Several rescue-robotics labs want a full-size walking humanoid robot that they can run, take apart and do research on. They'd send it round test courses built like damaged buildings: through doors, over rubble, up to a valve or a tool, then use its hands. We expect to build 20 a year. The courses are dry and indoors. The labs have hand tools and no machine shop, so they must be able to change a failed drive themselves.

It should stand no taller than 1.6 m, fit through a 750 mm doorway and weigh under 50 kg, because two people have to lift it. It also hangs from a hoist by two points during trials; take 225 N straight up on each. It must step up onto a 150 mm block. Each arm should reach 550 mm from the shoulder and hold 3 kg in the hand, and the hands must grip anything from thin sheet to 90 mm across. Plan for an hour's work on a charge at 450 W average. Keep the drive supply at 22.2 V, which is what the labs' chargers suit.

It has to carry the equipment that the labs' software already runs on: two small computers of 116 x 113 x 31 mm, and a scanning lidar 60 mm square and 87 mm tall that needs a clear view ahead and to both sides. There's also a depth camera, a webcam and a wireless router. Someone standing behind the robot must be able to cut the motors by hand without shutting down the computers, or we lose the data from every fall.

# The design

## What standing on one leg asks for

I budget 45 kg, which is about what my tally of parts comes to. These masses are estimates until the first robot is weighed.

The hardest static case is the step. With thigh and shin 300 mm each, a 150 mm block bends both by 41 degrees, since 600 x (1 - cos 41.4) = 150. The knee then stands 300 x sin 41.4 = 198 mm ahead of the load line. About 40 kg lies above it, plus 3 kg in a hand: 43 x 9.81 x 0.198 = 84 N m.

At the hip, one leg carries a 26 kg trunk 93 mm away and a 10 kg leg 186 mm away: 24 + 18 = 42 N m about the roll axis, and 51 N m with 3 kg in the far hand. At the ankle, the sole ends 105 mm from the axis, so 45 kg can ask for at most 46 N m before the robot tips.

That sets the leg drives: 44.7 N m continuous and 90 N m peak. All three joints can pass 44.7 here, so the motors' heat over a walk must be worked out.

## One joint module, 29 times

I could build motors and bearings into each limb. That gives a different housing at almost every joint, and a failed drive means stripping the limb. Instead each joint is a closed module with motor, reducer, output bearing, encoders and driver board. One link screws to its flanks, the next to its output horn. Twenty robots need 580 modules a year, in two cross-sections:

- 200 W, 54 mm square: 44.7 N m, peak 90. Twelve, at hip roll and pitch, knee, ankle and shoulder pitch.
- 100 W, 54 mm square: 25.3 N m, peak 50. Nine, at waist, hip yaw, shoulder roll, arm twist and elbow.
- 20 W, 42 mm square: 5.1 N m, peak 10. Eight, at neck and wrists.

At 174 degrees a second (3.04 rad/s), 44.7 N m is 136 W, which leaves a 200 W motor 32% for losses. The ratio is 4.25 x 118, about 502. Planetary gears would need at least two stages for the 118 alone; a cycloidal stage does it in one, with two opposed discs for balance.

Eight M3 screws on a 36 mm circle hold about 86 N m by friction. That is three times the rating of the 100 W module but not of the 200 W one, whose horns get four dowels.

## Hips that leave room for the arms

An in-line pitch module would reach 34 + 126 = 160 mm outward from the leg's centre, or 253 mm from the robot's. The arms hang at 230 mm, so they would meet it. Turned inward it has only 59 mm before the middle.

So at hip and ankle pitch the motor lies inside the thigh or shin, 102 mm from the axis, and a flat gear case carries the drive across. At the hip the leg then ends 87 mm from its centre, and the arms clear the hips when held about 5 degrees out. A gear train over 102 mm needs intermediate wheels with their own bearings; a 9 mm toothed belt with 68 and 16 teeth needs one tensioner. At peak it pulls 90 / 118 / 0.0216 = 35 N before losses.

## Forks, billets and plates

Bending joints are held on both sides, by the horn and by a hollow idler, through which a cable runs everywhere but at hip pitch. Waist, hip yaw and shoulder pitch hang on their output bearing alone, which keeps the trunk compact.

Castings would need patterns and machining for 20 sets, so the frames are milled from 6061-T6 and anodised. Thigh and shin are single billets, pocketed from behind, with sides of 5 mm, or 2.7 mm behind the knee cheeks, and a 4 mm cross rib between pockets. The open back lets the cutter in and costs torsional stiffness. Forks are a bridge and two cheeks, because a one-piece fork couldn't close round a module. Pelvis plates are laser-cut, battery covers are bent 5052 sheet, and the upper arm is sawn box tube.

The foot is 216 x 145 mm, with eight ribs rising to a six-axis force sensor. At that length the ground can already ask for the ankle's whole continuous torque; a longer foot would ask for more.

## Arms and hands

From shoulder roll to wrist pitch the arm measures 220 + 171 + 39 + 45 = 475 mm. The pads' middles lie 157 mm further out with the hand open and 190 mm with it closed. Shoulder pitch lies another 39 mm back, so straight ahead 3 kg asks 3 x 9.81 x 0.704 = 21 N m of it, and the arm itself about 13. Those 34 N m are beyond the 100 W module's 25.3, so shoulder pitch has the 200 W one, fused and wired like a leg. It is 18 mm longer and the neck module blocks the way inward, so each shoulder stands out by as much. The elbow sees about 18 N m.

A finger on a single pivot meets a thick object at an angle. I use parallelogram fingers, driven by two meshing cranks, so the pads stay parallel from 0 to 109 mm. A bought 10 W gear motor gives 1 N m; two spur stages multiply it by 4.5 x 3.67 = 16.5, or 16.5 N m, and about 12.5 after losses. That presses with an estimated 106 N half open and 62 N closed. Holding 3 kg at a friction of 0.5 takes 29 N a finger. The small gears are case-hardened 16MnCr5, the cranks 7075.

## Power, stop and wiring

Two packs keep the computers alive when the drives are cut. The stop button behind the neck drops a contactor in the drive supply only. On the back the packs would sit some 120 mm behind the waist; in the pelvis the larger one is centred about 33 mm behind it.

The computers stand on edge beside the chest column, the lidar tops the head, and the power board sits in a box on the back, with the router on its outside. Power and RS-485 run in chains from module to module. Most leads enter through hollow covers, lined with nylon bushes, and have a spare turn or a free loop where a joint twists.

## Building and opening it

Modules are built and addressed first. The pelvis plates close round the hip yaw modules, the waist module goes on top, the legs go into their forks, then come chest, arms and head. On hip and ankle pitch the inner cheek takes its place from the idler stub and is tightened last, so the bearings don't fight. The packs are the last units to go in, from the rear, behind covers held by six and four screws.

## Check against the brief

- Height: met, 1,375 of 1,600 mm.
- Doorway: met, about 646 of 750 mm with the arms 5 degrees out.
- Mass: met by the tally, about 45 of 50 kg, but to be weighed with the stronger modules.
- Lifting by two people: met. Each of the four handles on the pelvis takes 45 x 9.81 / 4 = 110 N, which on 34 mm bends its 9 mm rod with 3.8 N m, or 52 MPa against 235. In aluminium their tight bends may crack in the making, and one could break while people lift by it, so they are mild steel, which takes such bends.
- Hoist: met. The eyes are rated at 75 kg each. Each stands 12.5 mm behind the chest plate's middle, so 225 N bends the 3 mm lid with 2.8 N m; over a net 24 mm that is 78 MPa against a yield of 240.
- 150 mm step: to be tested. The leg can lift its foot 214 mm with the knee at 100 degrees, but 84 of 90 N m leaves little for a fast step. With 3 kg in each hand it is 89, so the whole step must be calculated before release, and a stronger knee fitted if it needs more. Rubble, doors and valves aren't shown: they need the labs' sizes and torques.
- Reach: met, at least 632 mm for 550.
- 3 kg in the hand: missed at full stretch. Straight ahead the shoulder needs 34 N m and has 44.7 continuous, but wrist yaw needs 3 x 9.81 x 0.235 = 6.9 for the load alone, and nearly 8 with the hand, against 5.1. That stays under its peak, so it's a short hold. Rolled so that wrist pitch carries the load, a level hand still asks about 6. With the elbow bent and the hand pointing down, 3 kg can stay. Straight out to the side the load hangs on shoulder roll: 3 x 9.81 x 0.665 = 20 N m and about 11 for the arm, so 31 against 25.3 continuous. There it stays a short hold even with stronger wrists, so shoulder roll needs the 200 W module, fused and wired like a leg, and a fork 18 mm deeper. Wrist yaw and pitch need a module of 9 N m, as the hand's weight is an estimate; it is still to be worked out.
- Grip: met in width, 0 to 109 mm, and to be tested in force on thin sheet. There the margin against slipping is 62 / 29 = 2.1. Practice asks for 2, and a gear motor of 0.8 N m would leave 1.7. As the 62 N behind this is an estimate, the force between the closed pads must still be measured.
- One hour: met by the sum, and still to be tested. 22.2 V x 24 Ah is 533 Wh, or 71 minutes to empty at 450 W, and 60 if 15% is held back. A pack of 22 Ah would be 15 mm shorter, but leave only 55. The computers' 11 Ah last 2.2 hours at 5 A.
- Supply: met, 22.2 V for the drives. The computers' pack is 18.5 V, and the labs have yet to say whether their chargers take it.
- Stop: met, but there are no brakes, so the robot sinks when it is pressed. It can fall on whoever does so, hence a second button on a 3 m cord, out of its reach. It comes in the box and plugs into the chest lid, in series with the first, so the drives stay off without it.
- Equipment: met, all of it has its place, and the lidar's window starts 19 mm above the webcam, clear ahead and to both sides.
- Repair with hand tools: to be tested. The modules are screwed in, but an offset pitch drive means opening the leg. Its pulleys are glued on, so a way for labs to change it has to be found before release.
- 20 a year: met, no piece that we make needs a mould.

Weak spots still open: hip yaw's single bearing may not survive a hard landing, and must be calculated for one; twisting joints have no hard stops, except the waist, where overrunning could tear the servo pack's lead and start a fire: there a tongue under the chest column meets a 6 mm pin at 108 degrees either way; and only software keeps the limbs off each other, their own forks and the trunk. The other joints need stops too, and the labs must say if software is enough between limbs. The frame isn't sealed, which dry indoor courses allow.

I have yet to put the stronger wrist and shoulder roll modules into the model that follows. They hold up its release.

design.py (build123d, millimetres) builds the pieces and their assembly, and ends with product, the parts list, where each made piece names the folder of its shop programs. Its other words: bodies: what moves as one, the first standing still; joins: how the copies of a body hold; joints: a tree, each at 0 in the pose drawn; loops: pins that close a linkage; couples: gears, screws, belts and cables; cables: drawn only; order: each copy with the way it comes from, and how far; show: about six seconds of the product at work; yearly: how many are made in a year; spec: the ratings, loads, sizes and flows of such a product; drives: what moves each axis; tools: tool points with their payload; balances: it walks, flies, swims or balances. Part 1 of 4:

FILE: design.py
"""THORMANG3, a full-size humanoid: 29 cycloidal servo modules and two grippers in black anodised aluminium frames.

Link coordinates hold for the left side of the upright robot: x outward, y backward, z up, the origin on the link's joint.
"""
import functools
import math
from collections import defaultdict
from dataclasses import dataclass, replace

from build123d import *


X, Y, Z = Vector(1, 0, 0), Vector(0, 1, 0), Vector(0, 0, 1)
BOTH = (1, -1)
ON, UNDER = (Align.CENTER, Align.CENTER, Align.MIN), (Align.CENTER, Align.CENTER, Align.MAX)
CUT = Mode.SUBTRACT


def sin(degrees):
    return math.sin(math.radians(degrees))


def cos(degrees):
    return math.cos(math.radians(degrees))


def frame(origin, z_dir, x_dir=None):
    return Plane(origin=origin, x_dir=x_dir, z_dir=z_dir).location


# ---------------------------------------------------------------- Screws
# All are class 10.9 and go in with medium threadlocker, which the joins can't name
# thread: pitch, clearance hole, head diameter, counterbore, hexagon across flats (ISO 4762)
THREADS = {2: (0.4, 2.4, 3.8, 4.5, 1.5), 2.5: (0.45, 2.9, 4.5, 5, 2), 3: (0.5, 3.4, 5.5, 6, 2.5), 4: (0.7, 4.5, 7, 8, 3), 5: (0.8, 5.5, 8.5, 10, 4)}
SUNK_HEAD = 2.24  # head of ISO 10642, in thread diameters


@dataclass(frozen=True)
class Screws:
    """Like screws: their heads bear at the points and look along way; grip is what they pass before their thread."""
    d: float
    length: float
    grip: float
    points: tuple
    way: Vector
    sunk: float = 0  # depth of the counterbore
    flat: bool = False  # countersunk

    @property
    def piece(self):
        return f"{'Countersunk screw' if self.flat else 'Screw'} M{self.d:g}x{self.length:g}"

    @property
    def seats(self):
        return [frame(p, self.way) for p in self.points]

    def moved(self, at):
        return replace(self, points=tuple((at * Pos(p)).position for p in self.points), way=(at * Pos(self.way)).position - at.position)


def screws(d, length, grip, points, way=Z, **more):
    return Screws(d, length, grip, tuple(Vector(p) for p in points), way, **more)


@dataclass(frozen=True)
class Dowels:
    """Like dowels at the points of a joint face, z = 0: pressed in below it, and standing so far out of it."""
    d: int
    length: int
    proud: float
    points: tuple
    at: Location = Location()

    @property
    def seats(self):
        return [self.at * Pos(*p) for p in self.points]

    def moved(self, at):
        return replace(self, at=at * self.at)


def ring(diameter, count, z, start=0):
    return [(diameter / 2 * cos(start + k * 360 / count), diameter / 2 * sin(start + k * 360 / count), z) for k in range(count)]


def opposite(front, turn=Rot(Z=180)):
    return [front, front.moved(turn)]


# ---------------------------------------------------------------- Skeleton
ANKLE_HEIGHT, SHIN, THIGH, HIP_DROP, LEG_OUT = 114.5, 300, 300, 75, 93
HIP_YAW_HEIGHT = ANKLE_HEIGHT + SHIN + THIGH + HIP_DROP
WAIST_HEIGHT, NECK_RISE, HEAD_HEIGHT = 976, 229, 131
SHOULDER_OUT, SHOULDER_RISE, ROLL_OUT, ROLL_DROP = 170, 160, 60, 39
TWIST_DROP, UPPER_ARM, ELBOW_OFFSET, FOREARM = 33, 220, 30, 171
WRIST_DROP, WRIST_STEP, GRIP_POINT = 39, 45, 145
FORK_HALF, SMALL_FORK_HALF = 57, 45  # a limb's centre to the horn's face
PLAY = 0.05  # a side, between a servo and the flanges that take it
EDGE = 0.8  # the bright chamfer round the cheeks

POSE = {
    "waist": 2, "head yaw": -5, "head pitch": 8,
    "left shoulder pitch": 38, "left shoulder roll": -29, "left arm twist": -11, "left elbow": -54, "left wrist roll": -7, "left wrist yaw": -19, "left wrist pitch": 2,
    "right shoulder pitch": 24, "right shoulder roll": -48, "right arm twist": -26, "right elbow": -67, "right wrist roll": 37, "right wrist yaw": -12, "right wrist pitch": 10,
    "left hip yaw": 10, "left hip roll": -3, "left hip pitch": 1, "left knee": 3,
    "right hip yaw": 10, "right hip roll": -5, "right hip pitch": -9, "right knee": 2,
}
FINGER_POSE = 54  # the finger links, from the hand's axis


# ---------------------------------------------------------------- Servo modules: the axis is z, the horn's face z = 0, the case below
@dataclass(frozen=True)
class Size:
    side: int  # the square of the case
    corner: float  # its chamfer
    screw: float
    bolt_circle: float
    pilot: float
    horn: tuple  # diameter, thickness
    nose: float  # the horn's face to the case
    flange: float
    tie: float  # corner screws, from the axis
    row: float  # flank holes, from the axis
    lip: float
    bearing: tuple  # crossed roller: bore, outside, width
    reducer: float  # outside diameter
    ring_key: float  # the round keys on its rim
    disc: float  # thickness of a cycloid disc
    cycloid: int  # ratio
    carrier: tuple  # thickness of its flange, diameter of its pins in the discs
    spigot: float  # the carrier's, in the horn
    drive_pins: tuple  # circle, diameter
    centre_screw: tuple  # thread, length, seat below the face
    input_shaft: float
    wheel_teeth: int
    gear_room: float
    gear_bore: float
    sensor_angle: float  # where the output encoder's lead runs
    bulkhead: float
    motor: float  # diameter
    motor_screws: tuple  # thread, distance from the motor's axis
    cover: float
    idler: tuple  # ball bearing: name, bore, outside, inner ring's outside
    board: float
    board_screws: float  # from the axis

    @property
    def half(self):
        return self.side / 2

    @property
    def bore(self):
        return self.side - 4

    @property
    def bearing_top(self):
        return -(self.horn[1] + RUNNING_GAP + self.lip)

    @property
    def bearing_foot(self):
        return self.bearing_top - self.bearing[2]

    @property
    def race(self):
        return sum(self.bearing[:2]) / 2

    @property
    def pin_circle(self):
        return 0.6 * self.reducer

    @property
    def gear_centres(self):
        return MODULE * (self.wheel_teeth + PINION_TEETH) / 2

    @property
    def wheel_phase(self):
        """Turns a gap of the spur wheel toward the pinion."""
        return 180 / self.wheel_teeth - 90

    @property
    def keyway(self):
        """Width, and height above the input's axis."""
        return self.input_shaft - 3 if self.input_shaft > 4 else 1.5, self.input_shaft / 2 + 0.8

    @property
    def motor_face(self):
        return -(self.nose + self.gear_room + self.bulkhead)


@dataclass(frozen=True)
class Servo:
    name: str
    size: Size
    length: float
    holes: tuple  # flank holes, behind the case's front
    motor_length: float
    rated: float  # N m
    peak: float
    offset: bool = False  # the motor lies beside the reducer
    shaft: float = 4  # the motor's


RUNNING_GAP, PILOT_HEIGHT, PILOT_PLAY, TIGHT, LEAD_IN = 0.5, 2, 0.05, 0.02, 0.4
BEARING_FIT, CLAMP_GAP = 0.01, 0.3  # the interference of a thin bearing ring; what is left open so that a screw clamps the ring
NOSE_GAP = 0.2  # under the nose's flange
MODULE, PINION_TEETH, TOOTH_SHIFT, BACKLASH = 0.3, 12, 0.35, 0.06
ECCENTRICITY, CARRIER_PINS, ENCODER_LENGTH, MOTOR_PILOT, SENSOR_HOLE, CASE_WINDOW = 0.15, 8, 4, 10, 4.5, (35, 8.5)
IDLER_WIDTH, IDLER_STACK, COVER_FLOOR, BOARD_RISE, BOARD_THICK, BOARD_POST = 5, 6, 2, 11, 1.6, 5
MOTOR_WIRE_HOLE, MOTOR_WIRES = 1.75, [(x, 10.6) for x in (-16.8, -6.8, 3.2)]  # in the brushless motors' board
INNER_SOCKET, INNER_SOCKET_HEIGHT = 16.5, 8  # from the axis, on that board's back: for a lead that enters through the case's flank
RING_KEY_DEPTH, RING_LIP, SHAFT_FLAT, BUSH_WALL = 3, 2, 2, 0.7
HEAT_PAD, HEAT_PAD_AT, HEAT_PAD_GAP = (7, 1), (-12.2, 7.4), 0.8  # leads the heat of the small board's H-bridge into the cover
SPEED, GRIP_SPEED = 174, 28  # degrees a second; the modules make 29 rpm
BIG = Size(side=54, corner=3, screw=3, bolt_circle=36, pilot=22, horn=(44, 5.5), nose=32, flange=5, tie=22, row=21, lip=2, bearing=(25, 41, 8), reducer=47, ring_key=5, disc=4,
           cycloid=118, carrier=(4, 6), spigot=10, drive_pins=(17, 4), centre_screw=(5, 12, 3), input_shaft=5, wheel_teeth=51, gear_room=7, gear_bore=36, sensor_angle=128, bulkhead=4,
           motor=30, motor_screws=(2.5, 10), cover=6, idler=("6803", 17, 26, 19.9), board=47, board_screws=19.5)
SMALL = Size(side=42, corner=2.5, screw=2.5, bolt_circle=26, pilot=16, horn=(33, 5), nose=26, flange=4, tie=17.5, row=16.5, lip=1, bearing=(20, 31, 5), reducer=35, ring_key=3, disc=3.5,
             cycloid=96, carrier=(2.25, 3), spigot=8, drive_pins=(14, 3), centre_screw=(3, 8, 2.5), input_shaft=4, wheel_teeth=38, gear_room=5, gear_bore=27, sensor_angle=50, bulkhead=3,
             motor=22, motor_screws=(2, 8), cover=5, idler=("6801", 12, 21, 14.9), board=36, board_screws=14.5)
S200 = Servo("200 W", BIG, 126, (10, 26, 58, 74), 64, 44.7, 90)
S100 = Servo("100 W", BIG, 108, (10, 20, 30, 40, 50, 60), 47, 25.3, 50)
S20 = Servo("20 W", SMALL, 84, (9, 19, 29, 44), 32, 5.1, 10)
S200_OFFSET = Servo("200 W offset", BIG, 126, (19, 43, 53, 77), 64, 44.7, 90, offset=True, shaft=5)


def bolt_circle(size, length, grip, sunk=0, count=8, start=0):
    """The screws of a horn or an idler, whose face is z = 0."""
    return screws(size.screw, length, grip, ring(size.bolt_circle, count, grip, start), sunk=sunk)


# Friction under a horn's screws bears 86 N m, three times what a 100 W module gives; the 200 W modules have dowels too
HORN_DOWELS = Dowels(3, 10, 10 - BIG.horn[1], tuple((i * BIG.bolt_circle / 2 * cos(22.5), j * BIG.bolt_circle / 2 * sin(22.5)) for i in BOTH for j in BOTH))


def sensor_hole(size):
    return ring(size.gear_bore - 8, 1, 0, size.sensor_angle)[0][:2]


def corners(size, z):
    return [(i * size.tie, j * size.tie, z) for i in BOTH for j in BOTH]


def nose_screws(size):
    return screws(size.screw, 2 * size.flange, size.flange, corners(size, size.flange - size.nose))


def cover_screws(size):
    """In the cover's coordinates: its outer face is z = 0."""
    return screws(size.screw, 3 * size.screw - 1 if size is BIG else 6, size.cover - 3, corners(size, -3), sunk=3)


def board_screws(size):
    return screws(2, 6, BOARD_THICK, [(i * size.board_screws, 0, -BOARD_RISE) for i in BOTH], -Z)


def rear(servo):
    """The cover's outer face, looking backward."""
    return frame((0, 0, -servo.length), -Z, X)


def motor_seat(servo):
    return Pos(Z=-BIG.nose - OFFSET_BULKHEAD) if servo.offset else Pos(0, -servo.size.gear_centres, servo.size.motor_face)


def motor_screws(servo):
    """From the motor's face."""
    (d, out), grip = servo.size.motor_screws, servo.size.bulkhead
    return screws(d, 2 * grip, grip, [(i * out, 0, grip) for i in BOTH], sunk=OFFSET_BULKHEAD - grip if servo.offset else 0)


def flank_screws(servo, at, holes, length, grip, rows=BOTH):
    """Screws into both flanks of a servo that stands at this place."""
    size = servo.size
    return [screws(size.screw, length, grip, [(i * (size.half + grip), j * size.row, -size.nose - s) for s in holes for j in rows], X * i).moved(at) for i in BOTH]


# The offset gear case of hip and ankle pitch: z = 0 is the face that takes reducer and motor, the motor lies toward -y
MOTOR_OFFSET, OFFSET_BULKHEAD, GEAR_CASE_DEPTH, GEAR_CASE_FLOOR, GEAR_LID, GEAR_CASE_END, GEAR_CASE_CORNER = 102, 8, 18, 4, 3, 28, 4
PULLEY_ROOM, PULLEY_FLOOR, BELT_ROOM, BELT_ROOM_END, SHAFT_HOLE, OFFSET_SENSOR_HOLES = 48, 6.5, 36, 18, 14, ((0, -14), (0, 19.5 - MOTOR_OFFSET))
BELT_PITCH, BELT_WIDTH, BELT_BACK, BELT_LINE, BELT_RISE, PULLEY_TEETH = 2, 9, 0.8, 0.25, 7.6, (68, 16)  # GT2, 4.25 to 1 like the spur stage
TENSIONER, TENSIONER_POST, TENSIONER_THROW, TENSIONER_AT = 18, 12, 1.5, (13, -64)  # its throw takes up 1 mm of belt
TENSIONER_SCREW = screws(3, 12, 8, [(TENSIONER_AT[0], TENSIONER_AT[1] + TENSIONER_THROW, GEAR_CASE_FLOOR + 8)], sunk=5)
GEAR_CASE_NOSE_GRIP = 3.3
GEAR_CASE_NOSE_SCREWS = screws(3, 8, GEAR_CASE_NOSE_GRIP, corners(BIG, GEAR_CASE_NOSE_GRIP), sunk=GEAR_CASE_DEPTH - GEAR_CASE_NOSE_GRIP)
GEAR_CASE_MOTOR_SCREWS = screws(3, 10, GEAR_CASE_FLOOR, [(i * 12, j * 12 - MOTOR_OFFSET, GEAR_CASE_FLOOR) for i in BOTH for j in BOTH])
GEAR_LID_TOP = GEAR_CASE_DEPTH + GEAR_LID
LID_SPIGOT, SHAFT_END, PULLEY_FLANGE = 1.5, 17, (1.5, 0.6)  # motor and reducer each carry their pulley in their own two bearings; the flange's height and thickness
GEAR_AXES = [(0, 0), (0, -MOTOR_OFFSET)]
GEAR_LID_SCREWS = screws(3, 8, GEAR_LID, [(i * 15, y, GEAR_LID_TOP) for i in BOTH for y in (23.5, -MOTOR_OFFSET - 23.5)], flat=True)

# ---------------------------------------------------------------- Legs
FLANGE = 3  # the walls that lie on a servo's flanks
LEG_HALF = BIG.half + FLANGE
LEG_CENTRE, LEG_WIDTH, THIGH_WIDTH, LEG_LEAN, KNEE_LEAN = 18, 116, 92, 6, 15
FRONT_FLANGE_START, REAR_FLANGE_START, SLOT_END, SLOT_RADIUS, SHOULDER_END = 68, 75, 134, 8.5, 132  # from the hip's or the ankle's axis
THIGH_POCKETS = ((-137, -192, 56), (-196, -257, 29))  # from, to, depth
THIGH_POCKET_WIDTH, POCKET_RADIUS = 82, 8.5
SCOOP_WIDTH, SCOOP_LENGTH, SCOOP_FOOT, SCOOP_SLOPE, SCOOP_RADIUS = 45, 62, 49, 16, 3.5  # its foot: above the knee, along the face
SHIN_TOP, SHIN_NOTCH, NOTCH_DEPTH, NOTCH_RADIUS = 253, 203, 12, 6.5
SHIN_POCKETS = ((137, 195, 106, 57), (199, 249, 86, 57))  # from, to, width, depth
KNEE_HORN, KNEE_CHEEK, KNEE_CHEEK_FOOT, KNEE_CHEEK_BEND, KNEE_FACET, KNEE_CHEEK_LAND = 92, 7, 187, 218, 34, 4
INNER_CHEEK, BLOCK_SIDE, BLOCK_PLATE, BLOCK_REAR = 8, 7, 3, 40
BLOCK_HALF = BIG.half + BLOCK_SIDE
LEG_BRIDGE, LEG_BRIDGE_END, LEG_BRIDGE_BLOCK, FRONT_CHEEK, REAR_CHEEK = 10, 18, 10, 7, 12
LEG_FORK_REAR = S200.length + IDLER_STACK - FORK_HALF

# A leg fork: the origin on the face that takes it, the roll axis below. A cheek: the origin on its axis, y toward its bridge, z outward
LEG_CHEEK_PLACES = (frame((0, -FORK_HALF, -HIP_DROP), -Y, X), frame((0, LEG_FORK_REAR, -HIP_DROP), Y, -X))
LEG_CHEEK_DOWELS = Dowels(4, 12, 4, ((-22, HIP_DROP - 5), (22, HIP_DROP - 5)))  # take the roll torque from the front cheek to the bridge
LEG_BRIDGE_SCREWS = bolt_circle(BIG, 12, LEG_BRIDGE - 3, sunk=3).moved(Rot(X=180))


def leg_cheek_screws(thick):
    edge = [(x, HIP_DROP - 5, 5) for x in (-14, 0, 14)] + [(x, HIP_DROP - 13, 5) for x in (-22, 22)]
    return [bolt_circle(BIG, 10, 5, thick - 5), screws(3, 10, 5, edge, sunk=thick - 5)]


# Hip and ankle block
ROLL_SERVO = frame((0, -FORK_HALF, 0), -Y, Z)
PITCH_HORN = frame((BLOCK_HALF, 0, 0), -X, Y)
PITCH_IDLER = frame((-BLOCK_HALF, 0, 0), -X, Y)
PITCH_BEARING, PITCH_BEARING_WIDTH, STUB_FLANGE = ("6805", 25, 37, 28.8), 7, 5  # the short pitch axes have a larger idler bearing, sunk into the block's side
STUB_LENGTH = STUB_FLANGE + RUNNING_GAP + PITCH_BEARING_WIDTH
BLOCK_HORN_SCREWS = bolt_circle(BIG, 8, 3, BLOCK_SIDE - 3)
BLOCK_SERVO_SCREWS = flank_screws(S200, ROLL_SERVO, (10, 58), 8, BLOCK_PLATE)
BLOCK_EDGE_SCREWS = opposite(screws(3, 8, BLOCK_PLATE, [(i * (BLOCK_HALF - BLOCK_SIDE / 2), y, BIG.half + BLOCK_PLATE) for i in BOTH for y in (-21, -7, 7, 21)]), Rot(Y=180))

# Thigh and shin have their own coordinates, along their lean, from the hip or the ankle; the motor end is toward -z in the thigh, toward +z in the shin
THIGH_PLACE = Pos(X=LEG_CENTRE) * Rot(X=-LEG_LEAN)
SHIN_PLACE = Pos(LEG_CENTRE, 0, -SHIN) * Rot(X=LEG_LEAN)
KNEE_IN_THIGH = Rot(X=LEG_LEAN) * Pos(Z=-THIGH) * Rot(X=KNEE_LEAN)
KNEE_IN_SHIN = (SHIN * sin(LEG_LEAN), SHIN * cos(LEG_LEAN))
KNEE_SERVO = frame((KNEE_HORN - LEG_CENTRE, 0, 0), X, Y)
GEAR_CASE_PLACE = frame((BLOCK_HALF + BIG.nose - LEG_CENTRE, 0, 0), X, Y)
INNER_CHEEK_PLACE = frame((-LEG_WIDTH / 2, 0, 0), -X, -Y)
OFFSET_MOTOR_PLACE = GEAR_CASE_PLACE * Pos(0, -MOTOR_OFFSET, BIG.nose)
OFFSET_FLANK_SCREWS = flank_screws(S200_OFFSET, OFFSET_MOTOR_PLACE, S200_OFFSET.holes, 8, FLANGE)
GEAR_CASE_FLANK_SCREWS = opposite(screws(3, 8, FLANGE, [(LEG_WIDTH / 2 - 6, -LEG_HALF, j * BIG.row - MOTOR_OFFSET) for j in BOTH], -Y), Pos(Z=-2 * MOTOR_OFFSET) * Rot(X=180))
INNER_CHEEK_FLANK_SCREWS = [s.moved(Rot(Z=180)) for s in GEAR_CASE_FLANK_SCREWS]
UPWARD = Rot(X=180)  # in the shin the motor lies above the axis
MOTOR_END_SCREWS = OFFSET_FLANK_SCREWS + GEAR_CASE_FLANK_SCREWS + INNER_CHEEK_FLANK_SCREWS
KNEE_FLANK_SCREWS = flank_screws(S200, KNEE_IN_THIGH * KNEE_SERVO, S200.holes, 8, FLANGE)
KNEE_TONGUE_SCREWS = [screws(3, 8, FLANGE, [(i * (LEG_WIDTH - NOTCH_DEPTH) / 2, j * LEG_HALF, z) for z in (218, 230, 242)], Y * j) for i in BOTH for j in BOTH]
KNEE_HORN_PLACE = frame((KNEE_HORN - LEG_CENTRE, *KNEE_IN_SHIN), X, Y)
KNEE_IDLER_PLACE = frame((-LEG_WIDTH / 2, *KNEE_IN_SHIN), -X, Y)

# Foot: the origin on the floor under the ankle
FOOT_LENGTH, FOOT_WIDTH, FOOT_OUT, FOOT_CORNER = 216, 145, 14.5, 18
SOLE, SOLE_INSET, FOOT_FLOOR, FOOT_RIM, RIM_TOP, HUB_TOP, HUB, RIB, RIB_FILLET = 6, 3, 9.5, 4, 19, 27.5, 70, 5, 3.5
FORCE_SENSOR = (58, ANKLE_HEIGHT - HIP_DROP - FOOT_FLOOR)
FOOT_SCREWS = screws(4, 10, FOOT_FLOOR - SOLE, ring(44, 6, SOLE), -Z, flat=True)

# ---------------------------------------------------------------- Arms
ARM_BRIDGE, ARM_CHEEK, SHOULDER_ROUND, ELBOW_ROUND, CABLE_SLOT = 8, 5, 25, 26, (36, 11)
SHOULDER_CHEEK_PLACES = (Pos(ROLL_OUT, -FORK_HALF, -ROLL_DROP) * Rot(X=90), Pos(ROLL_OUT, FORK_HALF + ARM_CHEEK, -ROLL_DROP) * Rot(X=90))
ARM_CHEEK_SCREWS = bolt_circle(BIG, 10, ARM_CHEEK)
SHOULDER_EDGE_SCREWS = opposite(screws(3, 10, ARM_CHEEK, [(ARM_BRIDGE / 2, -FORK_HALF - ARM_CHEEK, z) for z in (-22, -11, 0, 11, 22)], -Y), Rot(X=180))
SHOULDER_DOWELS = [Dowels(3, 10, ARM_CHEEK, ((-16.5, 0), (16.5, 0)), frame((ARM_BRIDGE / 2, j * FORK_HALF, 0), Y * j, Z)) for j in (-1, 1)]
SHOULDER_BRIDGE_SCREWS = bolt_circle(BIG, 10, 5, ARM_BRIDGE - 5).moved(frame((0, 0, 0), X, Y))
SHOULDER_SERVO = frame((0, -FORK_HALF, 0), -Y, X)
BRACKET_FRONT, BRACKET_REAR, BRACKET_TOP = -25, 35, -14
BRACKET_HORN_SCREWS = bolt_circle(BIG, 8, 3, 3).moved(Pos(Z=-TWIST_DROP))
BRACKET_FLANK_SCREWS = flank_screws(S100, SHOULDER_SERVO, S100.holes[:5], 8, FLANGE, rows=(-1,))

ARM_TUBE, ARM_WALL, ARM_TOP, ARM_FOOT, ARM_PACKING, ARM_SPIGOT = (59, 68), 2, -38, -165, 5, 21
TWIST_SERVO = frame((0, 0, -TWIST_DROP), Z, Y)
ARM_PACKING_SCREWS = opposite(screws(3, 6, ARM_WALL, [(i * BIG.row, -ARM_TUBE[1] / 2, ARM_TOP - 10) for i in BOTH], -Y))
ARM_SERVO_SCREWS = [flank_screws(S100, TWIST_SERVO, holes, 12, ARM_WALL + ARM_PACKING)[k] for k, holes in enumerate(((10, 60), (10,)))]  # behind, in front
ARM_SPIGOT_SCREWS = opposite(screws(3, 12, ARM_WALL + ARM_PACKING, [(i * BIG.row, -ARM_TUBE[1] / 2, ARM_FOOT + z) for i in BOTH for z in (5, 16)], -Y))
ELBOW_CHEEK_PLACES = tuple(frame((x, -ELBOW_OFFSET, -UPPER_ARM), X, Y) for x in (FORK_HALF, -FORK_HALF - ARM_CHEEK))
ELBOW_EDGE_SCREWS = opposite(screws(3, 10, ARM_CHEEK, [(FORK_HALF + ARM_CHEEK, y, ARM_FOOT - ARM_BRIDGE / 2) for y in (-21, -7, 7, 21)], X))
ELBOW_DOWELS = [Dowels(3, 10, ARM_CHEEK, ((-14, 0), (14, 0)), frame((i * FORK_HALF, 0, ARM_FOOT - ARM_BRIDGE / 2), X * i, Y)) for i in BOTH]
ELBOW_WINDOW, ELBOW_WINDOW_RADIUS, ELBOW_WINDOW_AT = (24, 12), 2.5, (2, ARM_FOOT - 21)

ELBOW_TURN, FOREARM_WIDTH, FOREARM_DEPTH, FOREARM_END, FOREARM_FILLET = 45, 54, 50, -144, 3.5
FOREARM_BORE, FOREARM_BORE_DEPTH, FOREARM_BORE_RADIUS, FOREARM_POCKET, FOREARM_PANEL = 49, 59, 6.25, (44, 40, 26), 0.5
FOREARM_CABLE_ROOM, FOREARM_CABLE_HOLE, FOREARM_CABLE_HEIGHT = (46, 41, 76), 13, -81
ELBOW_SERVO = Rot(X=ELBOW_TURN) * frame((FORK_HALF, 0, 0), X, Y)
WRIST_ROLL_SERVO = frame((0, ELBOW_OFFSET, -FOREARM), -Z, Y)
ELBOW_FLANK_SCREWS = flank_screws(S100, ELBOW_SERVO, S100.holes[:4], 8, FLANGE, rows=(-1,))
FOREARM_SCREWS = flank_screws(S20, WRIST_ROLL_SERVO, (9, 44), 8, FOREARM_DEPTH / 2 - SMALL.half)

# The small fork of wrists and neck: the origin on the face that takes it, its axis along x below
SMALL_BRIDGE, SMALL_CHEEK, SMALL_ROUND = 8, 4, 18
SMALL_CHEEK_PLACES = tuple(frame((i * SMALL_FORK_HALF, 0, -WRIST_DROP), X * i, Y * i) for i in BOTH)
SMALL_CHEEK_SCREWS = [bolt_circle(SMALL, 8, SMALL_CHEEK), screws(2.5, 8, SMALL_CHEEK, [(x, WRIST_DROP - SMALL_BRIDGE / 2, SMALL_CHEEK) for x in (-16.5, -5.5, 5.5, 16.5)])]
SMALL_BRIDGE_SCREWS = bolt_circle(SMALL, 8, 4, SMALL_BRIDGE - 4).moved(Rot(X=180))
WRIST_YAW_SERVO = frame((SMALL_FORK_HALF, 0, 0), X, Y)
WRIST_PITCH_SERVO = frame((0, -SMALL_FORK_HALF, -WRIST_STEP), -Y, X)
LUG_LENGTH, LUG_HEIGHT = 32, 9
WRIST_CROSS_SCREWS = flank_screws(S20, WRIST_YAW_SERVO, S20.holes[:3], 8, FLANGE, rows=(-1,)) + flank_screws(S20, WRIST_PITCH_SERVO, S20.holes[:3], 8, FLANGE, rows=(1,))
HAND_FORK = Pos(Z=-WRIST_DROP) * Rot(Z=-90) * Rot(X=180)

# Gripper, in the hand's coordinates; pivots are (y, z)
PALM_THICK, PALM_WIDTH, PALM_NECK, PALM_TOP, PALM_END, PALM_SLOT, PALM_CORNER = 54, 82, 54, -56, -113, 16, 12
CRANK_PIVOT, LINK_PIVOT, GUIDE_STEP = (14, -78), (8, -107), (9, 5)
CRANK, COUPLER, FINGER_LINK, LINK_WIDTH, LINK_EYE, FINGER_PIN, CRANK_SHAFT = 30, 58, 57, 6, 7, 3, 10
CRANK_MODULE, CRANK_TEETH, CRANK_FACE, CRANK_HUB, LINK_THICK, SIDE_PLAY, PIN_PLAY = 2, 14, 7, 16, 5.6, 0.2, 0.05
TIP_WIDTH, TIP_LENGTH, TIP_FACE, TIP_SLOT, PAD, PAD_LENGTH, FINGER_RANGE = 24, 42, -3, 5.5, 2, 32, (-3, 65)
CRANK_FOOT = -LINK_THICK / 2 - CRANK_FACE  # the teeth lie beside the arm, and reach into the hollow half of the palm
GRIP_MOTOR, GRIP_MOTOR_MIDDLE, GRIP_PILOT, GRIP_PLATE, PALM_SKIN, PALM_LEAD = (16, 56, 36), -79, 12, (3, 74, 38), 2.5, (17, 24, -66)
PALM_LEAD_WAY, PALM_SLOT_TOP = Vector(0, cos(30), sin(30)), -61
# The motor's pinion drives a wheel on the pinion shaft, on which the idle crank rides; that shaft drives a sector on the driven crank
WHEEL_MODULE, WHEEL_TEETH, WHEEL_FACE, WHEEL_HEXAGON, GRIP_MOTOR_WAY = 0.7, 54, 3.3, 8, -30  # the way from the wheel to the motor's pinion
SECTOR_MODULE, SECTOR_TEETH, SECTOR_FACE, SECTOR_COUNT, SECTOR_MIDDLE = 1, 44, 8, 11, 25  # of the whole wheel, 11 teeth are left round the 25th from the arm
GRIP_BUSH, JOURNAL_PLAY, GEAR_ROOM = (6, 8, 3), 0.03, 0.6  # bore, outside, length; the room round a gear's tips
PINION_TOP, WHEEL_FOOT = CRANK_FOOT - SIDE_PLAY, LINK_THICK / 2 + SIDE_PLAY
PINION_FOOT, WHEEL_TOP = PINION_TOP - SECTOR_FACE - 2 * RUNNING_GAP, WHEEL_FOOT + WHEEL_FACE
GEAR_FLOOR, GRIP_PLATE_FACE = PINION_FOOT - SIDE_PLAY, WHEEL_TOP + SIDE_PLAY
GRIP_MOTOR_FACE = GRIP_PLATE_FACE + GRIP_PLATE[0]
CRANK_AXES = [(k * CRANK_PIVOT[0], CRANK_PIVOT[1]) for k in (-1, 1)]  # idle, driven
GRIP_MOTOR_AXIS = tuple(at + WHEEL_MODULE * (WHEEL_TEETH + PINION_TEETH) / 2 * share(GRIP_MOTOR_WAY) for at, share in zip(CRANK_AXES[0], (cos, sin)))
GRIP_MOTOR_SCREWS = screws(3, 8, GRIP_PLATE[0], [(GRIP_PLATE_FACE, i * 23, GRIP_MOTOR_MIDDLE + j * 13) for i in BOTH for j in BOTH], -X, flat=True)
GRIP_PLATE_SCREWS = screws(3, 8, GRIP_PLATE[0], [(GRIP_PLATE_FACE, i * 32.5, GRIP_MOTOR_MIDDLE) for i in BOTH], -X, flat=True)
PALM_SCREWS = screws(3, 30, SMALL.half, [(SMALL.half, k * 18, -49) for k in (-1, 0, 1)], X)
PALM_NECK_SCREWS = bolt_circle(SMALL, 8, 4, count=4, start=45).moved(Pos(Z=-WRIST_DROP))

# ---------------------------------------------------------------- Pelvis, from the floor
PELVIS_FOOT, PELVIS_SHOULDER, PELVIS_TOP, PELVIS_PLATE = 805, 921, 942, 6
PELVIS_FACE = BIG.half + PELVIS_PLATE
DECK, DECK_HALF, DECK_LENGTH, DECK_WING, DECK_SLOPE = 3, 39, 124, 22, 50
PEDESTAL, PEDESTAL_BORE, PEDESTAL_FLANGE, PEDESTAL_BOSS = 80, 58, (90, 966, 973), 50
SERVO_BAY, COMPUTER_BAY = (120, 812, 878, 62, 127), (60, 883, 935, 70, 112)  # width, foot, top, reach to the front and to the rear
COVER_SHEET, COVER_EAR = 1.5, 17
FOAM, FOAM_SQUEEZE, COLLAR = 6, 2, 3  # pads at the batteries' ends, rubber collars round them
PLUG, PLUG_DEPTH, PLUG_POLES, PLUG_AT = (15.5, 8, 16), 8, ((-3.6, 0), (3.6, 0)), {SERVO_BAY: (-48, 95), COMPUTER_BAY: (-10, 76)}  # XT60, on top of each battery's rear end
HANDLE_ROD, HANDLE_OUT, HANDLE_REACH, HANDLE_ENDS, HANDLE_BEND = 9, 98, 67, (813, 913), 14
HIP_YAW_SERVO = frame((LEG_OUT, 0, HIP_YAW_HEIGHT), -Z, Y)
HIP_YAW_ROWS = [HIP_YAW_HEIGHT + BIG.nose + s for s in (10, 20, 50, 60)]
PELVIS_SERVO_SCREWS = opposite(screws(3, 12, PELVIS_PLATE, [(i * x, -PELVIS_FACE, z) for i in BOTH for x, rows in ((LEG_OUT + BIG.row, HIP_YAW_ROWS), (LEG_OUT - BIG.row, HIP_YAW_ROWS[3:])) for z in rows], -Y))
PELVIS_INNER_SCREWS = opposite(screws(3, 12, PELVIS_PLATE, [(i * (LEG_OUT - BIG.row), -PELVIS_FACE, HIP_YAW_HEIGHT + BIG.nose + s) for i in BOTH for s in (30, 40)], -Y, flat=True))  # under the covers' ears
SERVO_COVER_SCREWS = opposite(screws(3, 6, COVER_SHEET, [(i * (LEG_OUT - BIG.row), -PELVIS_FACE - COVER_SHEET, z) for i in BOTH for z in HIP_YAW_ROWS[:3]], -Y))
COMPUTER_COVER_SCREWS = opposite(screws(3, 6, COVER_SHEET, [(i * 41, -PELVIS_FACE - COVER_SHEET, z) for i in BOTH for z in (893, 912)], -Y))
HANDLE_SCREWS = opposite(screws(4, 12, PELVIS_PLATE, [(i * HANDLE_OUT, -BIG.half, z) for i in BOTH for z in HANDLE_ENDS], Y, flat=True))
PELVIS_FLOOR_SCREWS = opposite(screws(3, 12, PELVIS_PLATE, [(x, -PELVIS_FACE, PELVIS_FOOT + 3) for x in (-50, 0, 50)], -Y))
DECK_SCREWS = screws(3, 8, DECK, [(i * 33, j * (BIG.half + PELVIS_PLATE / 2), PELVIS_TOP + DECK) for i in BOTH for j in BOTH])
PEDESTAL_SCREWS = screws(4, 10, DECK, [(i * 26, j * 23, PELVIS_TOP) for i in BOTH for j in BOTH], -Z)
WAIST_HORN = frame((0, 0, WAIST_HEIGHT), -Z, Y)
WAIST_SCREWS = bolt_circle(BIG, 10, 5).moved(WAIST_HORN)
WAIST_STOPS = Dowels(6, 16, 7, tuple((35 * cos(123), i * 35 * sin(123)) for i in BOTH), Pos(Z=PEDESTAL_FLANGE[2]))  # a column side's tongue meets them at 108 degrees
IMU = (36, 24, 11)
IMU_SCREWS = screws(2.5, 8, 3, [(i * 15, 0, PELVIS_FOOT - 3) for i in BOTH], -Z)

# ---------------------------------------------------------------- Chest, from the waist's horn
BEAM_HALF, BEAM_FOOT, CHEST_PLATE, CHEST_LID, COLUMN_HALF, COLUMN_FOOT, COLUMN_NOTCH, COLUMN_SIDE = 141, 129, 5, 3, 36, 6, (58, 18), 6
BEAM_TOP, CHEST_FACE = SHOULDER_RISE + BIG.half, BIG.half + CHEST_PLATE
NECK_RECESS, NECK_PAD = (44, 112, 183), (54, 146)  # width, foot, top
WAIST_SERVO = frame((0, 0, 0), -Z, Y)
SHOULDER_PITCH_SERVO = frame((SHOULDER_OUT, 0, SHOULDER_RISE), X, Y)
NECK_SERVO = frame((0, 0, NECK_RISE), Z, Y)
CHEST_SCREWS = [*flank_screws(S100, WAIST_SERVO, (10, 30, 60), 10, CHEST_PLATE), *flank_screws(S20, NECK_SERVO, (29, 44), 8, FLANGE),
                *(s for turn in (0, 180) for s in flank_screws(S200, Rot(Z=turn) * SHOULDER_PITCH_SERVO, S200.holes, 10, CHEST_PLATE))]
COLUMN_SCREWS = [screws(3, 10, CHEST_PLATE, [(i * (COLUMN_HALF - COLUMN_SIDE / 2), j * CHEST_FACE, z) for i in BOTH for z in rows], Y * j) for j, rows in ((-1, (14, 52, 120)), (1, (14, 120)))]
CHEST_LID_SCREWS = screws(2.5, 8, CHEST_LID, [(i * x, j * (BIG.half + CHEST_PLATE / 2), BEAM_TOP + CHEST_LID) for i in BOTH for j in BOTH for x in (45, 103, 119)])
EYE_AT, EYE_RING, EYE_WIRE, EYE_COLLAR, EYE_THREAD, EYE_SHANK, EYE_NUT = (112, 42), 36, 8, 20, 6, 13, 7  # DIN 580 M6
PC, PC_RADIUS, PC_LID, PC_INSIDE, PC_MIDDLE, PC_HOLDER = (31, 113, 116), 10, 2, 54, 64, 2
PC_SCREWS = screws(3, 30, PC_INSIDE - COLUMN_HALF + COLUMN_SIDE, [(COLUMN_HALF - COLUMN_SIDE, j * 18, PC_MIDDLE + k * 38) for j in BOTH for k in BOTH], -X, flat=True)
SPACER, SPEAKER, SPEAKER_FOOT, SPEAKER_HEIGHT = 9, (50, 36), 3.5, 76
SPEAKER_SCREWS = screws(3, 8, SPEAKER_FOOT, [(0, -CHEST_FACE - SPEAKER_FOOT, SPEAKER_HEIGHT + k * 29) for k in BOTH], -Y)
BOX_SHEET, BOX_FRONT, BOX_REAR, BOX_HALF, HOOD_HALF, HOOD_FRONT = 2, 60, 90, 97, 118, 48
BOX_FLOOR_SCREWS = screws(3, 35, BOX_FRONT + BOX_SHEET - CHEST_FACE, [(i * 27.5, BOX_FRONT + BOX_SHEET, z) for i in BOTH for z in (28, 104)], Y)
BOX_SCREWS = screws(3, 8, BOX_SHEET, [(i * 86, BOX_REAR, z) for i in BOTH for z in (14, 120)], Y)
POWER_BOARD, POWER_BOARD_MIDDLE, POWER_BOARD_RISE, STANDOFF = (120, 76), 78, 8, 4.2
POWER_BOARD_SCREWS = screws(3, 6, BOARD_THICK, [(x, BOX_FRONT + POWER_BOARD_RISE + BOARD_THICK, POWER_BOARD_MIDDLE + z) for x in (-52, 0, 52) for z in (-10, 16)], Y)
ROUTER, ROUTER_MIDDLE, AERIAL = (160, 22, 90), 95, (9, 115, 62, 8)  # aerial: diameter, length, from the middle, above the case
ROUTER_SCREWS = screws(3, 8, BOX_SHEET, [(i * 52, BOX_REAR - BOX_SHEET, ROUTER_MIDDLE + k * 34) for i in BOTH for k in BOTH], -Y)
SWITCH_HOLE, SWITCH_PITCH, SWITCH_HEIGHT = (13, 19.2), 22, 22
STOP_AT, STOP_HOLE, STOP_SOCKET_OUT = 63, 16.2, 90
CONTACTOR, ADAPTER, HOOD_UNITS_OUT, HOOD_UNITS_HEIGHT = (44, 25, 36), (44, 20, 36), 56, 162
# The power board's sockets: x on its upper and its lower edge, (x, z) on its face
UPPER_SOCKETS = {"right arm": -54, "contactor": -39, "right shoulder": -18, "head": -6, "waist": 6, "left shoulder": 18, "bus adapter": 37, "left arm": 54}
LOWER_SOCKETS = {"servo battery": -51, "computer battery": -35, "right switch": -SWITCH_PITCH, "servo switch": 0, "left switch": SWITCH_PITCH, "right leg": 37, "left leg": 52}
FACE_SOCKETS = {"coil": (-40, 84), "stop": (0, 84), "lidar": (-12, 84), "router": (30, 84)}
LAMPS, LAMP_HOLE, LIGHT_PIPE, PIPE_SLEEVE = ((11, 45), (-11, 45)), 3, 19, (7, 8)  # servo rail and 12 V
BLADE_FUSES = ((43.5, -8.5), (33.5, -12.5), (-35.3, -7.2), (-43.5, -7.2), (22, -6), (-22, -6))  # both batteries, both legs and both shoulders, in the board's coordinates
PC_PORT_OUT, PC_USB, PC_ETHERNET, PC_POWER = PC_INSIDE + 13, PC_MIDDLE - 20, PC_MIDDLE, PC_MIDDLE + 20
LEAD_SLOT, LEAD_SLOT_RADIUS, WAIST_SLOT_AT, HEAD_SLOT_AT, LEAD_HOLE, KEY_HOLE = (32, 14), 4, (44, 74), (36, 46), 8, 7
CLIP_BASE, CLIP_RISE = (8, 12, 1.2), {3.5: 5, 5: 5.5, 6: 6, 11: 7}  # the height of a cable's middle, by its diameter


def hood_screws(unit, side):
    return screws(3, 8, BOX_SHEET, [(side * HOOD_UNITS_OUT + i * (unit[0] / 2 - 6), BOX_REAR, HOOD_UNITS_HEIGHT) for i in BOTH], Y)


# ---------------------------------------------------------------- Head, from the pitch axis
HEAD_SERVO = frame((SMALL_FORK_HALF, 0, 0), X, Y)
NECK_FORK = Rot(X=180)
LIDAR, LIDAR_HEIGHT, MOUNT_FRONT, MOUNT_FINS = 60, 87, -36, (6, 4, 8.5, 2.5)  # grooves: count, width, pitch, depth
MOUNT_TOP = HEAD_HEIGHT - LIDAR_HEIGHT
SHELF, SHELF_FRONT, DEPTH_CAMERA, WEBCAM, WEBCAM_AT = 3, -70, (130, 9.5, 20), (94, 24, 29), -56
HEAD_SCREWS = flank_screws(S20, HEAD_SERVO, S20.holes[:3], 8, FLANGE, rows=(1,))
LIDAR_SCREWS = screws(3, 10, 4, [(i * 22, j * 14, MOUNT_TOP - 4) for i in BOTH for j in BOTH], -Z, sunk=MOUNT_TOP - 4 - SMALL.half)
SHELF_SCREWS = screws(2.5, 8, SHELF, [(i * 20, MOUNT_FRONT + 4.5, SMALL.half - SHELF) for i in BOTH], -Z)
DEPTH_CAMERA_SCREWS = screws(2.5, 8, SHELF, [(i * 45, SHELF_FRONT + DEPTH_CAMERA[1] / 2, SMALL.half - SHELF) for i in BOTH], -Z)
WEBCAM_POST = DEPTH_CAMERA[2] + 1
WEBCAM_SCREWS = screws(3, 30, SHELF + WEBCAM_POST, [(i * 12, WEBCAM_AT + 4, SMALL.half - SHELF) for i in BOTH], -Z)


# ================================================================ Features
def block(xs, ys, zs, mode=Mode.ADD):
    with Locations(tuple((a + b) / 2 for a, b in (xs, ys, zs))):
        Box(*(abs(b - a) for a, b in (xs, ys, zs)), mode=mode)


def span(width, middle=0):
    return middle - width / 2, middle + width / 2


def round_bar(diameter, z0, z1, at=((0, 0),), mode=Mode.ADD):
    with Locations(*[(p[0], p[1], (z0 + z1) / 2) for p in at]):
        Cylinder(diameter / 2, abs(z1 - z0), mode=mode)


def turned(*outline, mode=Mode.ADD):
    """Revolves an outline of (diameter, z) about z."""
    with BuildSketch(Plane.XZ) as section:
        with BuildLine():
            Polyline(*[(d / 2, z) for d, z in outline], close=True)
        make_face()
    revolve(section.sketch, Axis.Z, mode=mode)


def outline(points, radii=None):
    """A polygon; radii rounds the corners of these numbers."""
    with BuildSketch() as sketch:
        with BuildLine():
            Polyline(*points, close=True)
        make_face()
        for k, radius in (radii or {}).items():
            fillet(sketch.vertices().sort_by_distance(Vector(points[k]))[0], radius)
    return sketch.sketch if sketch.face().normal_at().Z > 0 else Sketch([-sketch.face()])

def octagon(width, height, corner, at=(0, 0)):
    with BuildSketch() as sketch:
        with Locations(at):
            Rectangle(width, height)
        chamfer(sketch.vertices(), corner)
    return sketch.sketch


def rounded(width, height, radius, at=((0, 0),)):
    with BuildSketch() as sketch:
        with Locations(*at):
            RectangleRounded(width, height, radius)
    return sketch.sketch


def crossed(length, width, radius, at=(0, 0)):
    """Two crossed windows, which leave the corners of a square for its screws."""
    with BuildSketch() as sketch:
        with Locations(at):
            for turn in (0, 90):
                RectangleRounded(length, width, radius, turn)
    return sketch.sketch


def cheek_outline(radius, points, radii=None):
    """Runs anticlockwise through the points, and round the axis on tangents from the last to the first."""
    def touch(point, way):
        p = Vector(point)
        return (p.normalized() * radius).rotate(Axis.Z, way * math.degrees(math.acos(radius / p.length)))

    start, end = touch(points[-1], 1), touch(points[0], -1)
    with BuildSketch() as sketch:
        with BuildLine():
            Polyline(end, *points, start)
            TangentArc(start, end, tangent=start - Vector(points[-1]))
        make_face()
        for k, r in (radii or {}).items():
            fillet(sketch.vertices().sort_by_distance(Vector(points[k]))[0], r)
    return sketch.sketch


def prism(sketch, plane, start, end, mode=Mode.ADD):
    extrude(plane.offset(start) * sketch, end - start, dir=plane.z_dir, mode=mode)


def break_edges(part, *heights, axis=Axis.Z):
    """Chamfers the outlines of the faces that lie square to the axis at these heights."""
    flats = [f for f in part.faces().filter_by(axis) if any(abs(f.center().dot(axis.direction) - h) < 1e-4 for h in heights)]
    chamfer([e for f in flats for e in f.outer_wire().edges()], EDGE)


def clearance(*sets):
    """Through holes for these screws, with their counterbores or countersinks."""
    for s in sets:
        _, hole, _, counterbore, _ = THREADS[s.d]
        with Locations(*s.seats):
            Cylinder(hole / 2, s.grip, align=UNDER, mode=CUT)
            if s.sunk:
                Cylinder(counterbore / 2, s.sunk, align=ON, mode=CUT)
            if s.flat:
                Cone(hole / 2, SUNK_HEAD * s.d / 2, (SUNK_HEAD * s.d - hole) / 2, align=UNDER, mode=CUT)


@functools.cache
def tapped_hole(d, depth):
    """The thread, and below it two pitches of tap drill."""
    pitch = THREADS[d][0]
    core, foot = d - pitch, -depth - 2 * pitch
    with BuildPart() as hole:
        turned((0, 0), (d, 0), (d, -depth), (core, -depth), (core, foot), (0, foot))
    return hole.part


def tapped(*sets, through=None):
    """Threads for these screws, two pitches deeper than they reach, or through a wall of this thickness."""
    for s in sets:
        with Locations(*[seat * Pos(Z=-s.grip) for seat in s.seats]):
            if through:
                Cylinder(s.d / 2, through, align=UNDER, mode=CUT)
            else:
                add(tapped_hole(s.d, s.length - s.grip + 2 * THREADS[s.d][0]), mode=CUT)


def dowel_holes(*sets, pressed):
    """Reamed, and a little deeper than the dowels reach: those that grip them, or those that slip over them."""
    for s in sets:
        d, depth = (s.d - TIGHT, s.length - s.proud) if pressed else (s.d + TIGHT, s.proud)
        with Locations(*s.seats):
            Cylinder(d / 2, depth + 0.3, align=UNDER if pressed else ON, mode=CUT)


def threads_for(*sets):
    """The tapped holes of a bought unit."""
    return [{"male": False, "d": s.d, "pitch": THREADS[s.d][0], "from": list(p - s.way * s.grip), "to": list(p - s.way * (s.length + 2 * THREADS[s.d][0]))} for s in sets for p in s.points]


def gear_outline(module, teeth, shift=0.0, backlash=BACKLASH):
    """Involute teeth of 20 degrees, the first on +x."""
    pitch = module * teeth / 2
    base, root, tip = pitch * cos(20), pitch - (1.25 - shift) * module, pitch + (1 + shift) * module
    involute = lambda r: math.tan(math.acos(min(base / r, 1))) - math.acos(min(base / r, 1))
    half = lambda r: math.degrees((module * (math.pi / 2 + 2 * shift * math.tan(math.radians(20))) - backlash) / (2 * pitch) + involute(pitch) - involute(r))
    at = lambda r, angle: (r * cos(angle), r * sin(angle))
    step = 360 / teeth
    with BuildSketch() as sketch:
        with BuildLine():
            for k in range(teeth):
                rising, falling = ([at(r, k * step + i * half(r)) for r in (root, pitch, tip)] for i in (-1, 1))
                ThreePointArc(*rising)
                ThreePointArc(rising[2], at(tip, k * step), falling[2])
                ThreePointArc(*falling[::-1])
                ThreePointArc(falling[0], at(root, (k + 0.5) * step), at(root, (k + 1) * step - half(root)))
        make_face()
    return sketch.sketch


def bent_section(points, thick):
    """A sheet's section: its middle line through the points, each bend with an inside radius of one thickness."""
    with BuildSketch() as sketch:
        with BuildLine() as middle:
            FilletPolyline(*points, radius=1.5 * thick)
        trace(middle.line, line_width=thick)
    return Sketch([sketch.sketch.clean().face()])


# ================================================================ Servo modules
def make_horn(size):
    (flange, thick), hub, shoulder, (d, _, seat) = size.horn, size.bearing[0] + BEARING_FIT, size.bearing[0] + 3.5, size.centre_screw
    pilot, foot = size.pilot - PILOT_PLAY, size.bearing_foot + CLAMP_GAP
    with BuildPart() as horn:
        turned((THREADS[d][3], PILOT_HEIGHT), (pilot - 2 * LEAD_IN, PILOT_HEIGHT), (pilot, PILOT_HEIGHT - LEAD_IN), (pilot, 0), (flange - 2 * LEAD_IN, 0), (flange, -LEAD_IN),
               (flange, -thick), (shoulder, -thick), (shoulder, size.bearing_top), (hub, size.bearing_top), (hub, foot + LEAD_IN), (hub - 2 * LEAD_IN, foot),
               (size.spigot, foot), (size.spigot, size.bearing_top), (THREADS[d][1], size.bearing_top), (THREADS[d][1], -seat), (THREADS[d][3], -seat))
        tapped(bolt_circle(size, 10, 5), through=-size.bearing_top)
        round_bar(size.drive_pins[1], foot, size.bearing_top, ring(size.drive_pins[0], 4, 0, 22.5), CUT)  # for the carrier's pins
        if size is BIG:
            dowel_holes(HORN_DOWELS, pressed=True)
    return horn.part


def ring_keys(size):
    """Round keys on the pin ring clock the nose, and reach on into the case: they centre the input gear and take the torque."""
    return ring(size.reducer, 4, 0, 22.5)


def make_nose(size, offset=False):
    """The round reducer housing, with the seats of the output bearing and the pin ring. Its flange stands off the case, so that its screws clamp both."""
    front = -size.horn[1] - RUNNING_GAP
    with BuildPart() as nose:
        prism(octagon(size.side, size.side, size.corner), Plane.XY, NOSE_GAP - size.nose, size.flange - size.nose)
        round_bar(size.side - 0.4, size.flange - size.nose, front)
        break_edges(nose, front)
        round_bar(size.bearing[1] - 3, front, size.bearing_top, mode=CUT)
        round_bar(size.bearing[1] - BEARING_FIT, size.bearing_top, size.bearing_foot, mode=CUT)
        round_bar(size.reducer, size.bearing_foot + CLAMP_GAP, -size.nose, mode=CUT)
        round_bar(size.ring_key, -size.nose, RING_KEY_DEPTH - size.nose, ring_keys(size), CUT)
        if offset:
            round_bar(size.screw, -size.nose, size.flange - size.nose, corners(size, 0), CUT)
        else:
            clearance(nose_screws(size))
    return nose.part


def make_case(servo):
    size = servo.size
    front, back, motor = -size.nose, size.cover - servo.length, motor_seat(servo)
    with BuildPart() as case:
        prism(octagon(size.side, size.side, size.corner), Plane.XY, back, front)
        if size is BIG:  # thin walls between the tapped corners
            prism(crossed(size.bore, *CASE_WINDOW), Plane.XY, back, motor.position.Z, CUT)
        else:
            round_bar(size.bore, back, motor.position.Z, mode=CUT)
        if servo.offset:
            round_bar(SHAFT_HOLE - TIGHT, front, front + PILOT_HEIGHT)
            round_bar(SENSOR_HOLE, front, motor.position.Z, [(0, OFFSET_SENSOR_HOLES[1][1] + MOTOR_OFFSET)], CUT)
            tapped(GEAR_CASE_MOTOR_SCREWS.moved(Pos(0, MOTOR_OFFSET, front)), through=OFFSET_BULKHEAD)
        else:
            round_bar(size.gear_bore, front, front - size.gear_room, mode=CUT)
            round_bar(SENSOR_HOLE, front - size.gear_room, motor.position.Z, [sensor_hole(size)], CUT)
            round_bar(size.ring_key, front, front - RING_KEY_DEPTH, ring_keys(size), CUT)
            tapped(nose_screws(size))
        round_bar(MOTOR_PILOT, motor.position.Z, front + PILOT_HEIGHT, [tuple(motor.position)], CUT)
        if servo is S200:  # the ankle's lead enters here, on the pitch axis
            with Locations(frame((0, size.half, -FORK_HALF), Y)):
                Cylinder(6, 4, align=UNDER, mode=CUT)
        clearance(motor_screws(servo).moved(motor))
        tapped(cover_screws(size).moved(rear(servo)), *flank_screws(servo, Location(), servo.holes, 2 * size.screw + 3, 3))
    return case.part


def idler_boss(size):
    """The hollow stub that an idler's bearing sits on, on z = 0."""
    bore, inner_ring, end = size.idler[1] + BEARING_FIT, size.idler[3], RUNNING_GAP + IDLER_WIDTH
    turned((0, 0), (inner_ring - 0.5, 0), (inner_ring - 0.5, RUNNING_GAP), (bore, RUNNING_GAP), (bore, end - LEAD_IN), (bore - 2 * LEAD_IN, end), (0, end))


def cable_hole(size, idler):
    return size.idler[1] - 3 * idler


def make_cover(size, idler):
    """The rear cover carries the driver board; the cables enter through its middle."""
    posts = board_screws(size)
    with BuildPart() as cover:
        prism(octagon(size.side, size.side, size.corner), Plane.XY, -size.cover, 0)
        if idler:
            idler_boss(size)
        prism(rounded(2 * size.board_screws - 6, size.side - 8, 8), Plane.XY, -size.cover, -COVER_FLOOR, CUT)
        if size is SMALL:  # the land for the heat pad, with a web to the nearer post
            with BuildSketch() as land:
                with Locations(HEAT_PAD_AT):
                    Circle(HEAT_PAD[0] / 2)
                SlotCenterPoint((Vector(HEAT_PAD_AT) - X * size.board_screws) / 2, HEAT_PAD_AT, BOARD_POST)
            prism(land.sketch, Plane.XY, BOARD_THICK + HEAT_PAD_GAP - BOARD_RISE, -COVER_FLOOR)
        round_bar(BOARD_POST, BOARD_THICK - BOARD_RISE, -size.cover, [tuple(p) for p in posts.points])
        round_bar(cable_hole(size, idler), -size.cover, IDLER_STACK, mode=CUT)
        clearance(cover_screws(size))
        tapped(posts)
    return cover.part


def make_heat_pad():
    with BuildPart() as pad:
        round_bar(HEAT_PAD[0], -HEAT_PAD[1], 0)
    return pad.part


def make_cable_bush(hole, length):
    """Lines a cable hole, whose mouth is z = 0"""
    bore, outside = hole - 2 * BUSH_WALL, hole - PILOT_PLAY
    with BuildPart() as bush:
        turned((bore, -length), (outside, -length), (outside, 0), (hole + 2, 0), (hole + 2, 0.4), (bore + 0.8, 0.4), (bore, 0))
    return bush.part


def make_idler_ring(size):
    """Its face toward the cheek is z = 0."""
    outside, seat, foot = size.horn[0], size.idler[2] - TIGHT, RUNNING_GAP - IDLER_STACK
    with BuildPart() as idler:
        turned((seat, 0), (outside - 2 * LEAD_IN, 0), (outside, -LEAD_IN), (outside, foot), (seat + 2 * LEAD_IN, foot), (seat, foot + LEAD_IN))
        tapped(bolt_circle(size, 10, 5), through=-foot)
    return idler.part


def key(size, z0, z1, play=0.0, mode=Mode.ADD):
    """The input shaft's key, or the way for it, on +x."""
    width, height = size.keyway
    block((0, height - 2 * play), span(width - play), (z0, z1), mode)


def make_spur_wheel(size):
    with BuildPart() as wheel:
        extrude(gear_outline(MODULE, size.wheel_teeth, -TOOTH_SHIFT), size.gear_room - 2)
        Hole(size.input_shaft / 2)
        key(size, 0, size.gear_room, mode=CUT)
    return wheel.part


def make_driver_board(size):
    with BuildPart() as board:
        round_bar(size.board, 0, BOARD_THICK)
        round_bar(2.2, 0, BOARD_THICK, [tuple(p) for p in board_screws(size).points], CUT)
        if size is BIG:
            round_bar(MOTOR_WIRE_HOLE, 0, BOARD_THICK, MOTOR_WIRES, CUT)
    return board.part


def gear_case_outline():
    return octagon(BIG.side, MOTOR_OFFSET + 2 * GEAR_CASE_END, GEAR_CASE_CORNER, (0, -MOTOR_OFFSET / 2))


def belt_room(width, play=0.0):
    half, end = width / 2 - play, play - MOTOR_OFFSET - BELT_ROOM_END
    return cheek_outline(half, [(-half, end), (half, end)], {0: 4.5, 1: 4.5})


def make_gear_case():
    with BuildPart() as case:
        extrude(gear_case_outline(), GEAR_CASE_DEPTH)
        prism(belt_room(PULLEY_ROOM), Plane.XY, PULLEY_FLOOR, GEAR_CASE_DEPTH, CUT)
        prism(belt_room(BELT_ROOM), Plane.XY, GEAR_CASE_FLOOR, GEAR_CASE_DEPTH, CUT)
        prism(rounded(PULLEY_ROOM, MOTOR_OFFSET - BIG.side, 4.5, [(0, -MOTOR_OFFSET / 2)]), Plane.XY, GEAR_CASE_FLOOR, GEAR_CASE_DEPTH, CUT)
        round_bar(SHAFT_HOLE, 0, GEAR_CASE_FLOOR, GEAR_AXES, CUT)
        round_bar(SENSOR_HOLE, 0, GEAR_CASE_FLOOR, OFFSET_SENSOR_HOLES, CUT)
        round_bar(BIG.ring_key, 0, GEAR_CASE_FLOOR, [(x, -y) for x, y, _ in ring_keys(BIG)], CUT)
        clearance(GEAR_CASE_NOSE_SCREWS, GEAR_CASE_MOTOR_SCREWS)
        tapped(TENSIONER_SCREW, through=GEAR_CASE_FLOOR)
        tapped(GEAR_LID_SCREWS, *[s.moved(GEAR_CASE_PLACE.inverse()) for s in GEAR_CASE_FLANK_SCREWS])
    return case.part


def make_gear_lid():
    with BuildPart() as lid:
        prism(gear_case_outline(), Plane.XY, GEAR_CASE_DEPTH, GEAR_LID_TOP)
        break_edges(lid, GEAR_LID_TOP)
        with BuildSketch() as spigots:  # one in each end of the case
            add(belt_room(PULLEY_ROOM, TIGHT))
            Circle(PULLEY_ROOM / 2 - 1.4, mode=CUT)
            with Locations((0, 5)):
                Rectangle(BIG.side, 5 + MOTOR_OFFSET + BELT_ROOM_END - 6, align=(Align.CENTER, Align.MAX), mode=CUT)
        prism(spigots.sketch, Plane.XY, GEAR_CASE_DEPTH - LID_SPIGOT, GEAR_CASE_DEPTH)
        prism(rounded(44, MOTOR_OFFSET - 24, 6.5, [(0, -MOTOR_OFFSET / 2)]), Plane.XY, GEAR_CASE_DEPTH, GEAR_LID_TOP - 1.5, CUT)
        clearance(GEAR_LID_SCREWS)
    return lid.part


# ---------------------------------------------------------------- What a servo's maker buys
def make_bearing_ring(inside, outside, width):
    with BuildPart() as race:
        turned((inside, 0), (outside, 0), (outside, width), (inside, width))
    return race.part


def reducer_levels(size):
    """The undersides of the carrier's flange and of the two discs."""
    flange = size.bearing_foot - size.carrier[0]
    return flange, flange - 0.3 - size.disc, flange - 0.8 - 2 * size.disc


def make_pin_ring(size):
    """The reducer's fixed part, without its pins"""
    outside, inside, wall = size.reducer - TIGHT, size.reducer - 7, reducer_levels(size)[2] - 0.4
    top, lip = size.bearing_foot, size.bearing[1] - 2 * RING_LIP  # the nose's screws draw its lip against the bearing's outer ring
    with BuildPart() as pins:
        turned((inside, top - RING_LIP), (lip, top - RING_LIP), (lip, top), (outside - 2 * LEAD_IN, top), (outside, top - LEAD_IN), (outside, -size.nose),
               (size.input_shaft + 3.1, -size.nose), (size.input_shaft + 3.1, wall), (inside, wall))
        round_bar(size.ring_key - TIGHT, *span(2 * (RING_KEY_DEPTH - CLAMP_GAP), -size.nose), ring_keys(size))
    return pins.part


def carrier_pins(size):
    return ring(size.pin_circle, CARRIER_PINS, 0)


def centre_screw(size):
    d, length, seat = size.centre_screw
    return screws(d, length, CLAMP_GAP - size.bearing_top - seat, [(0, 0, -seat)])
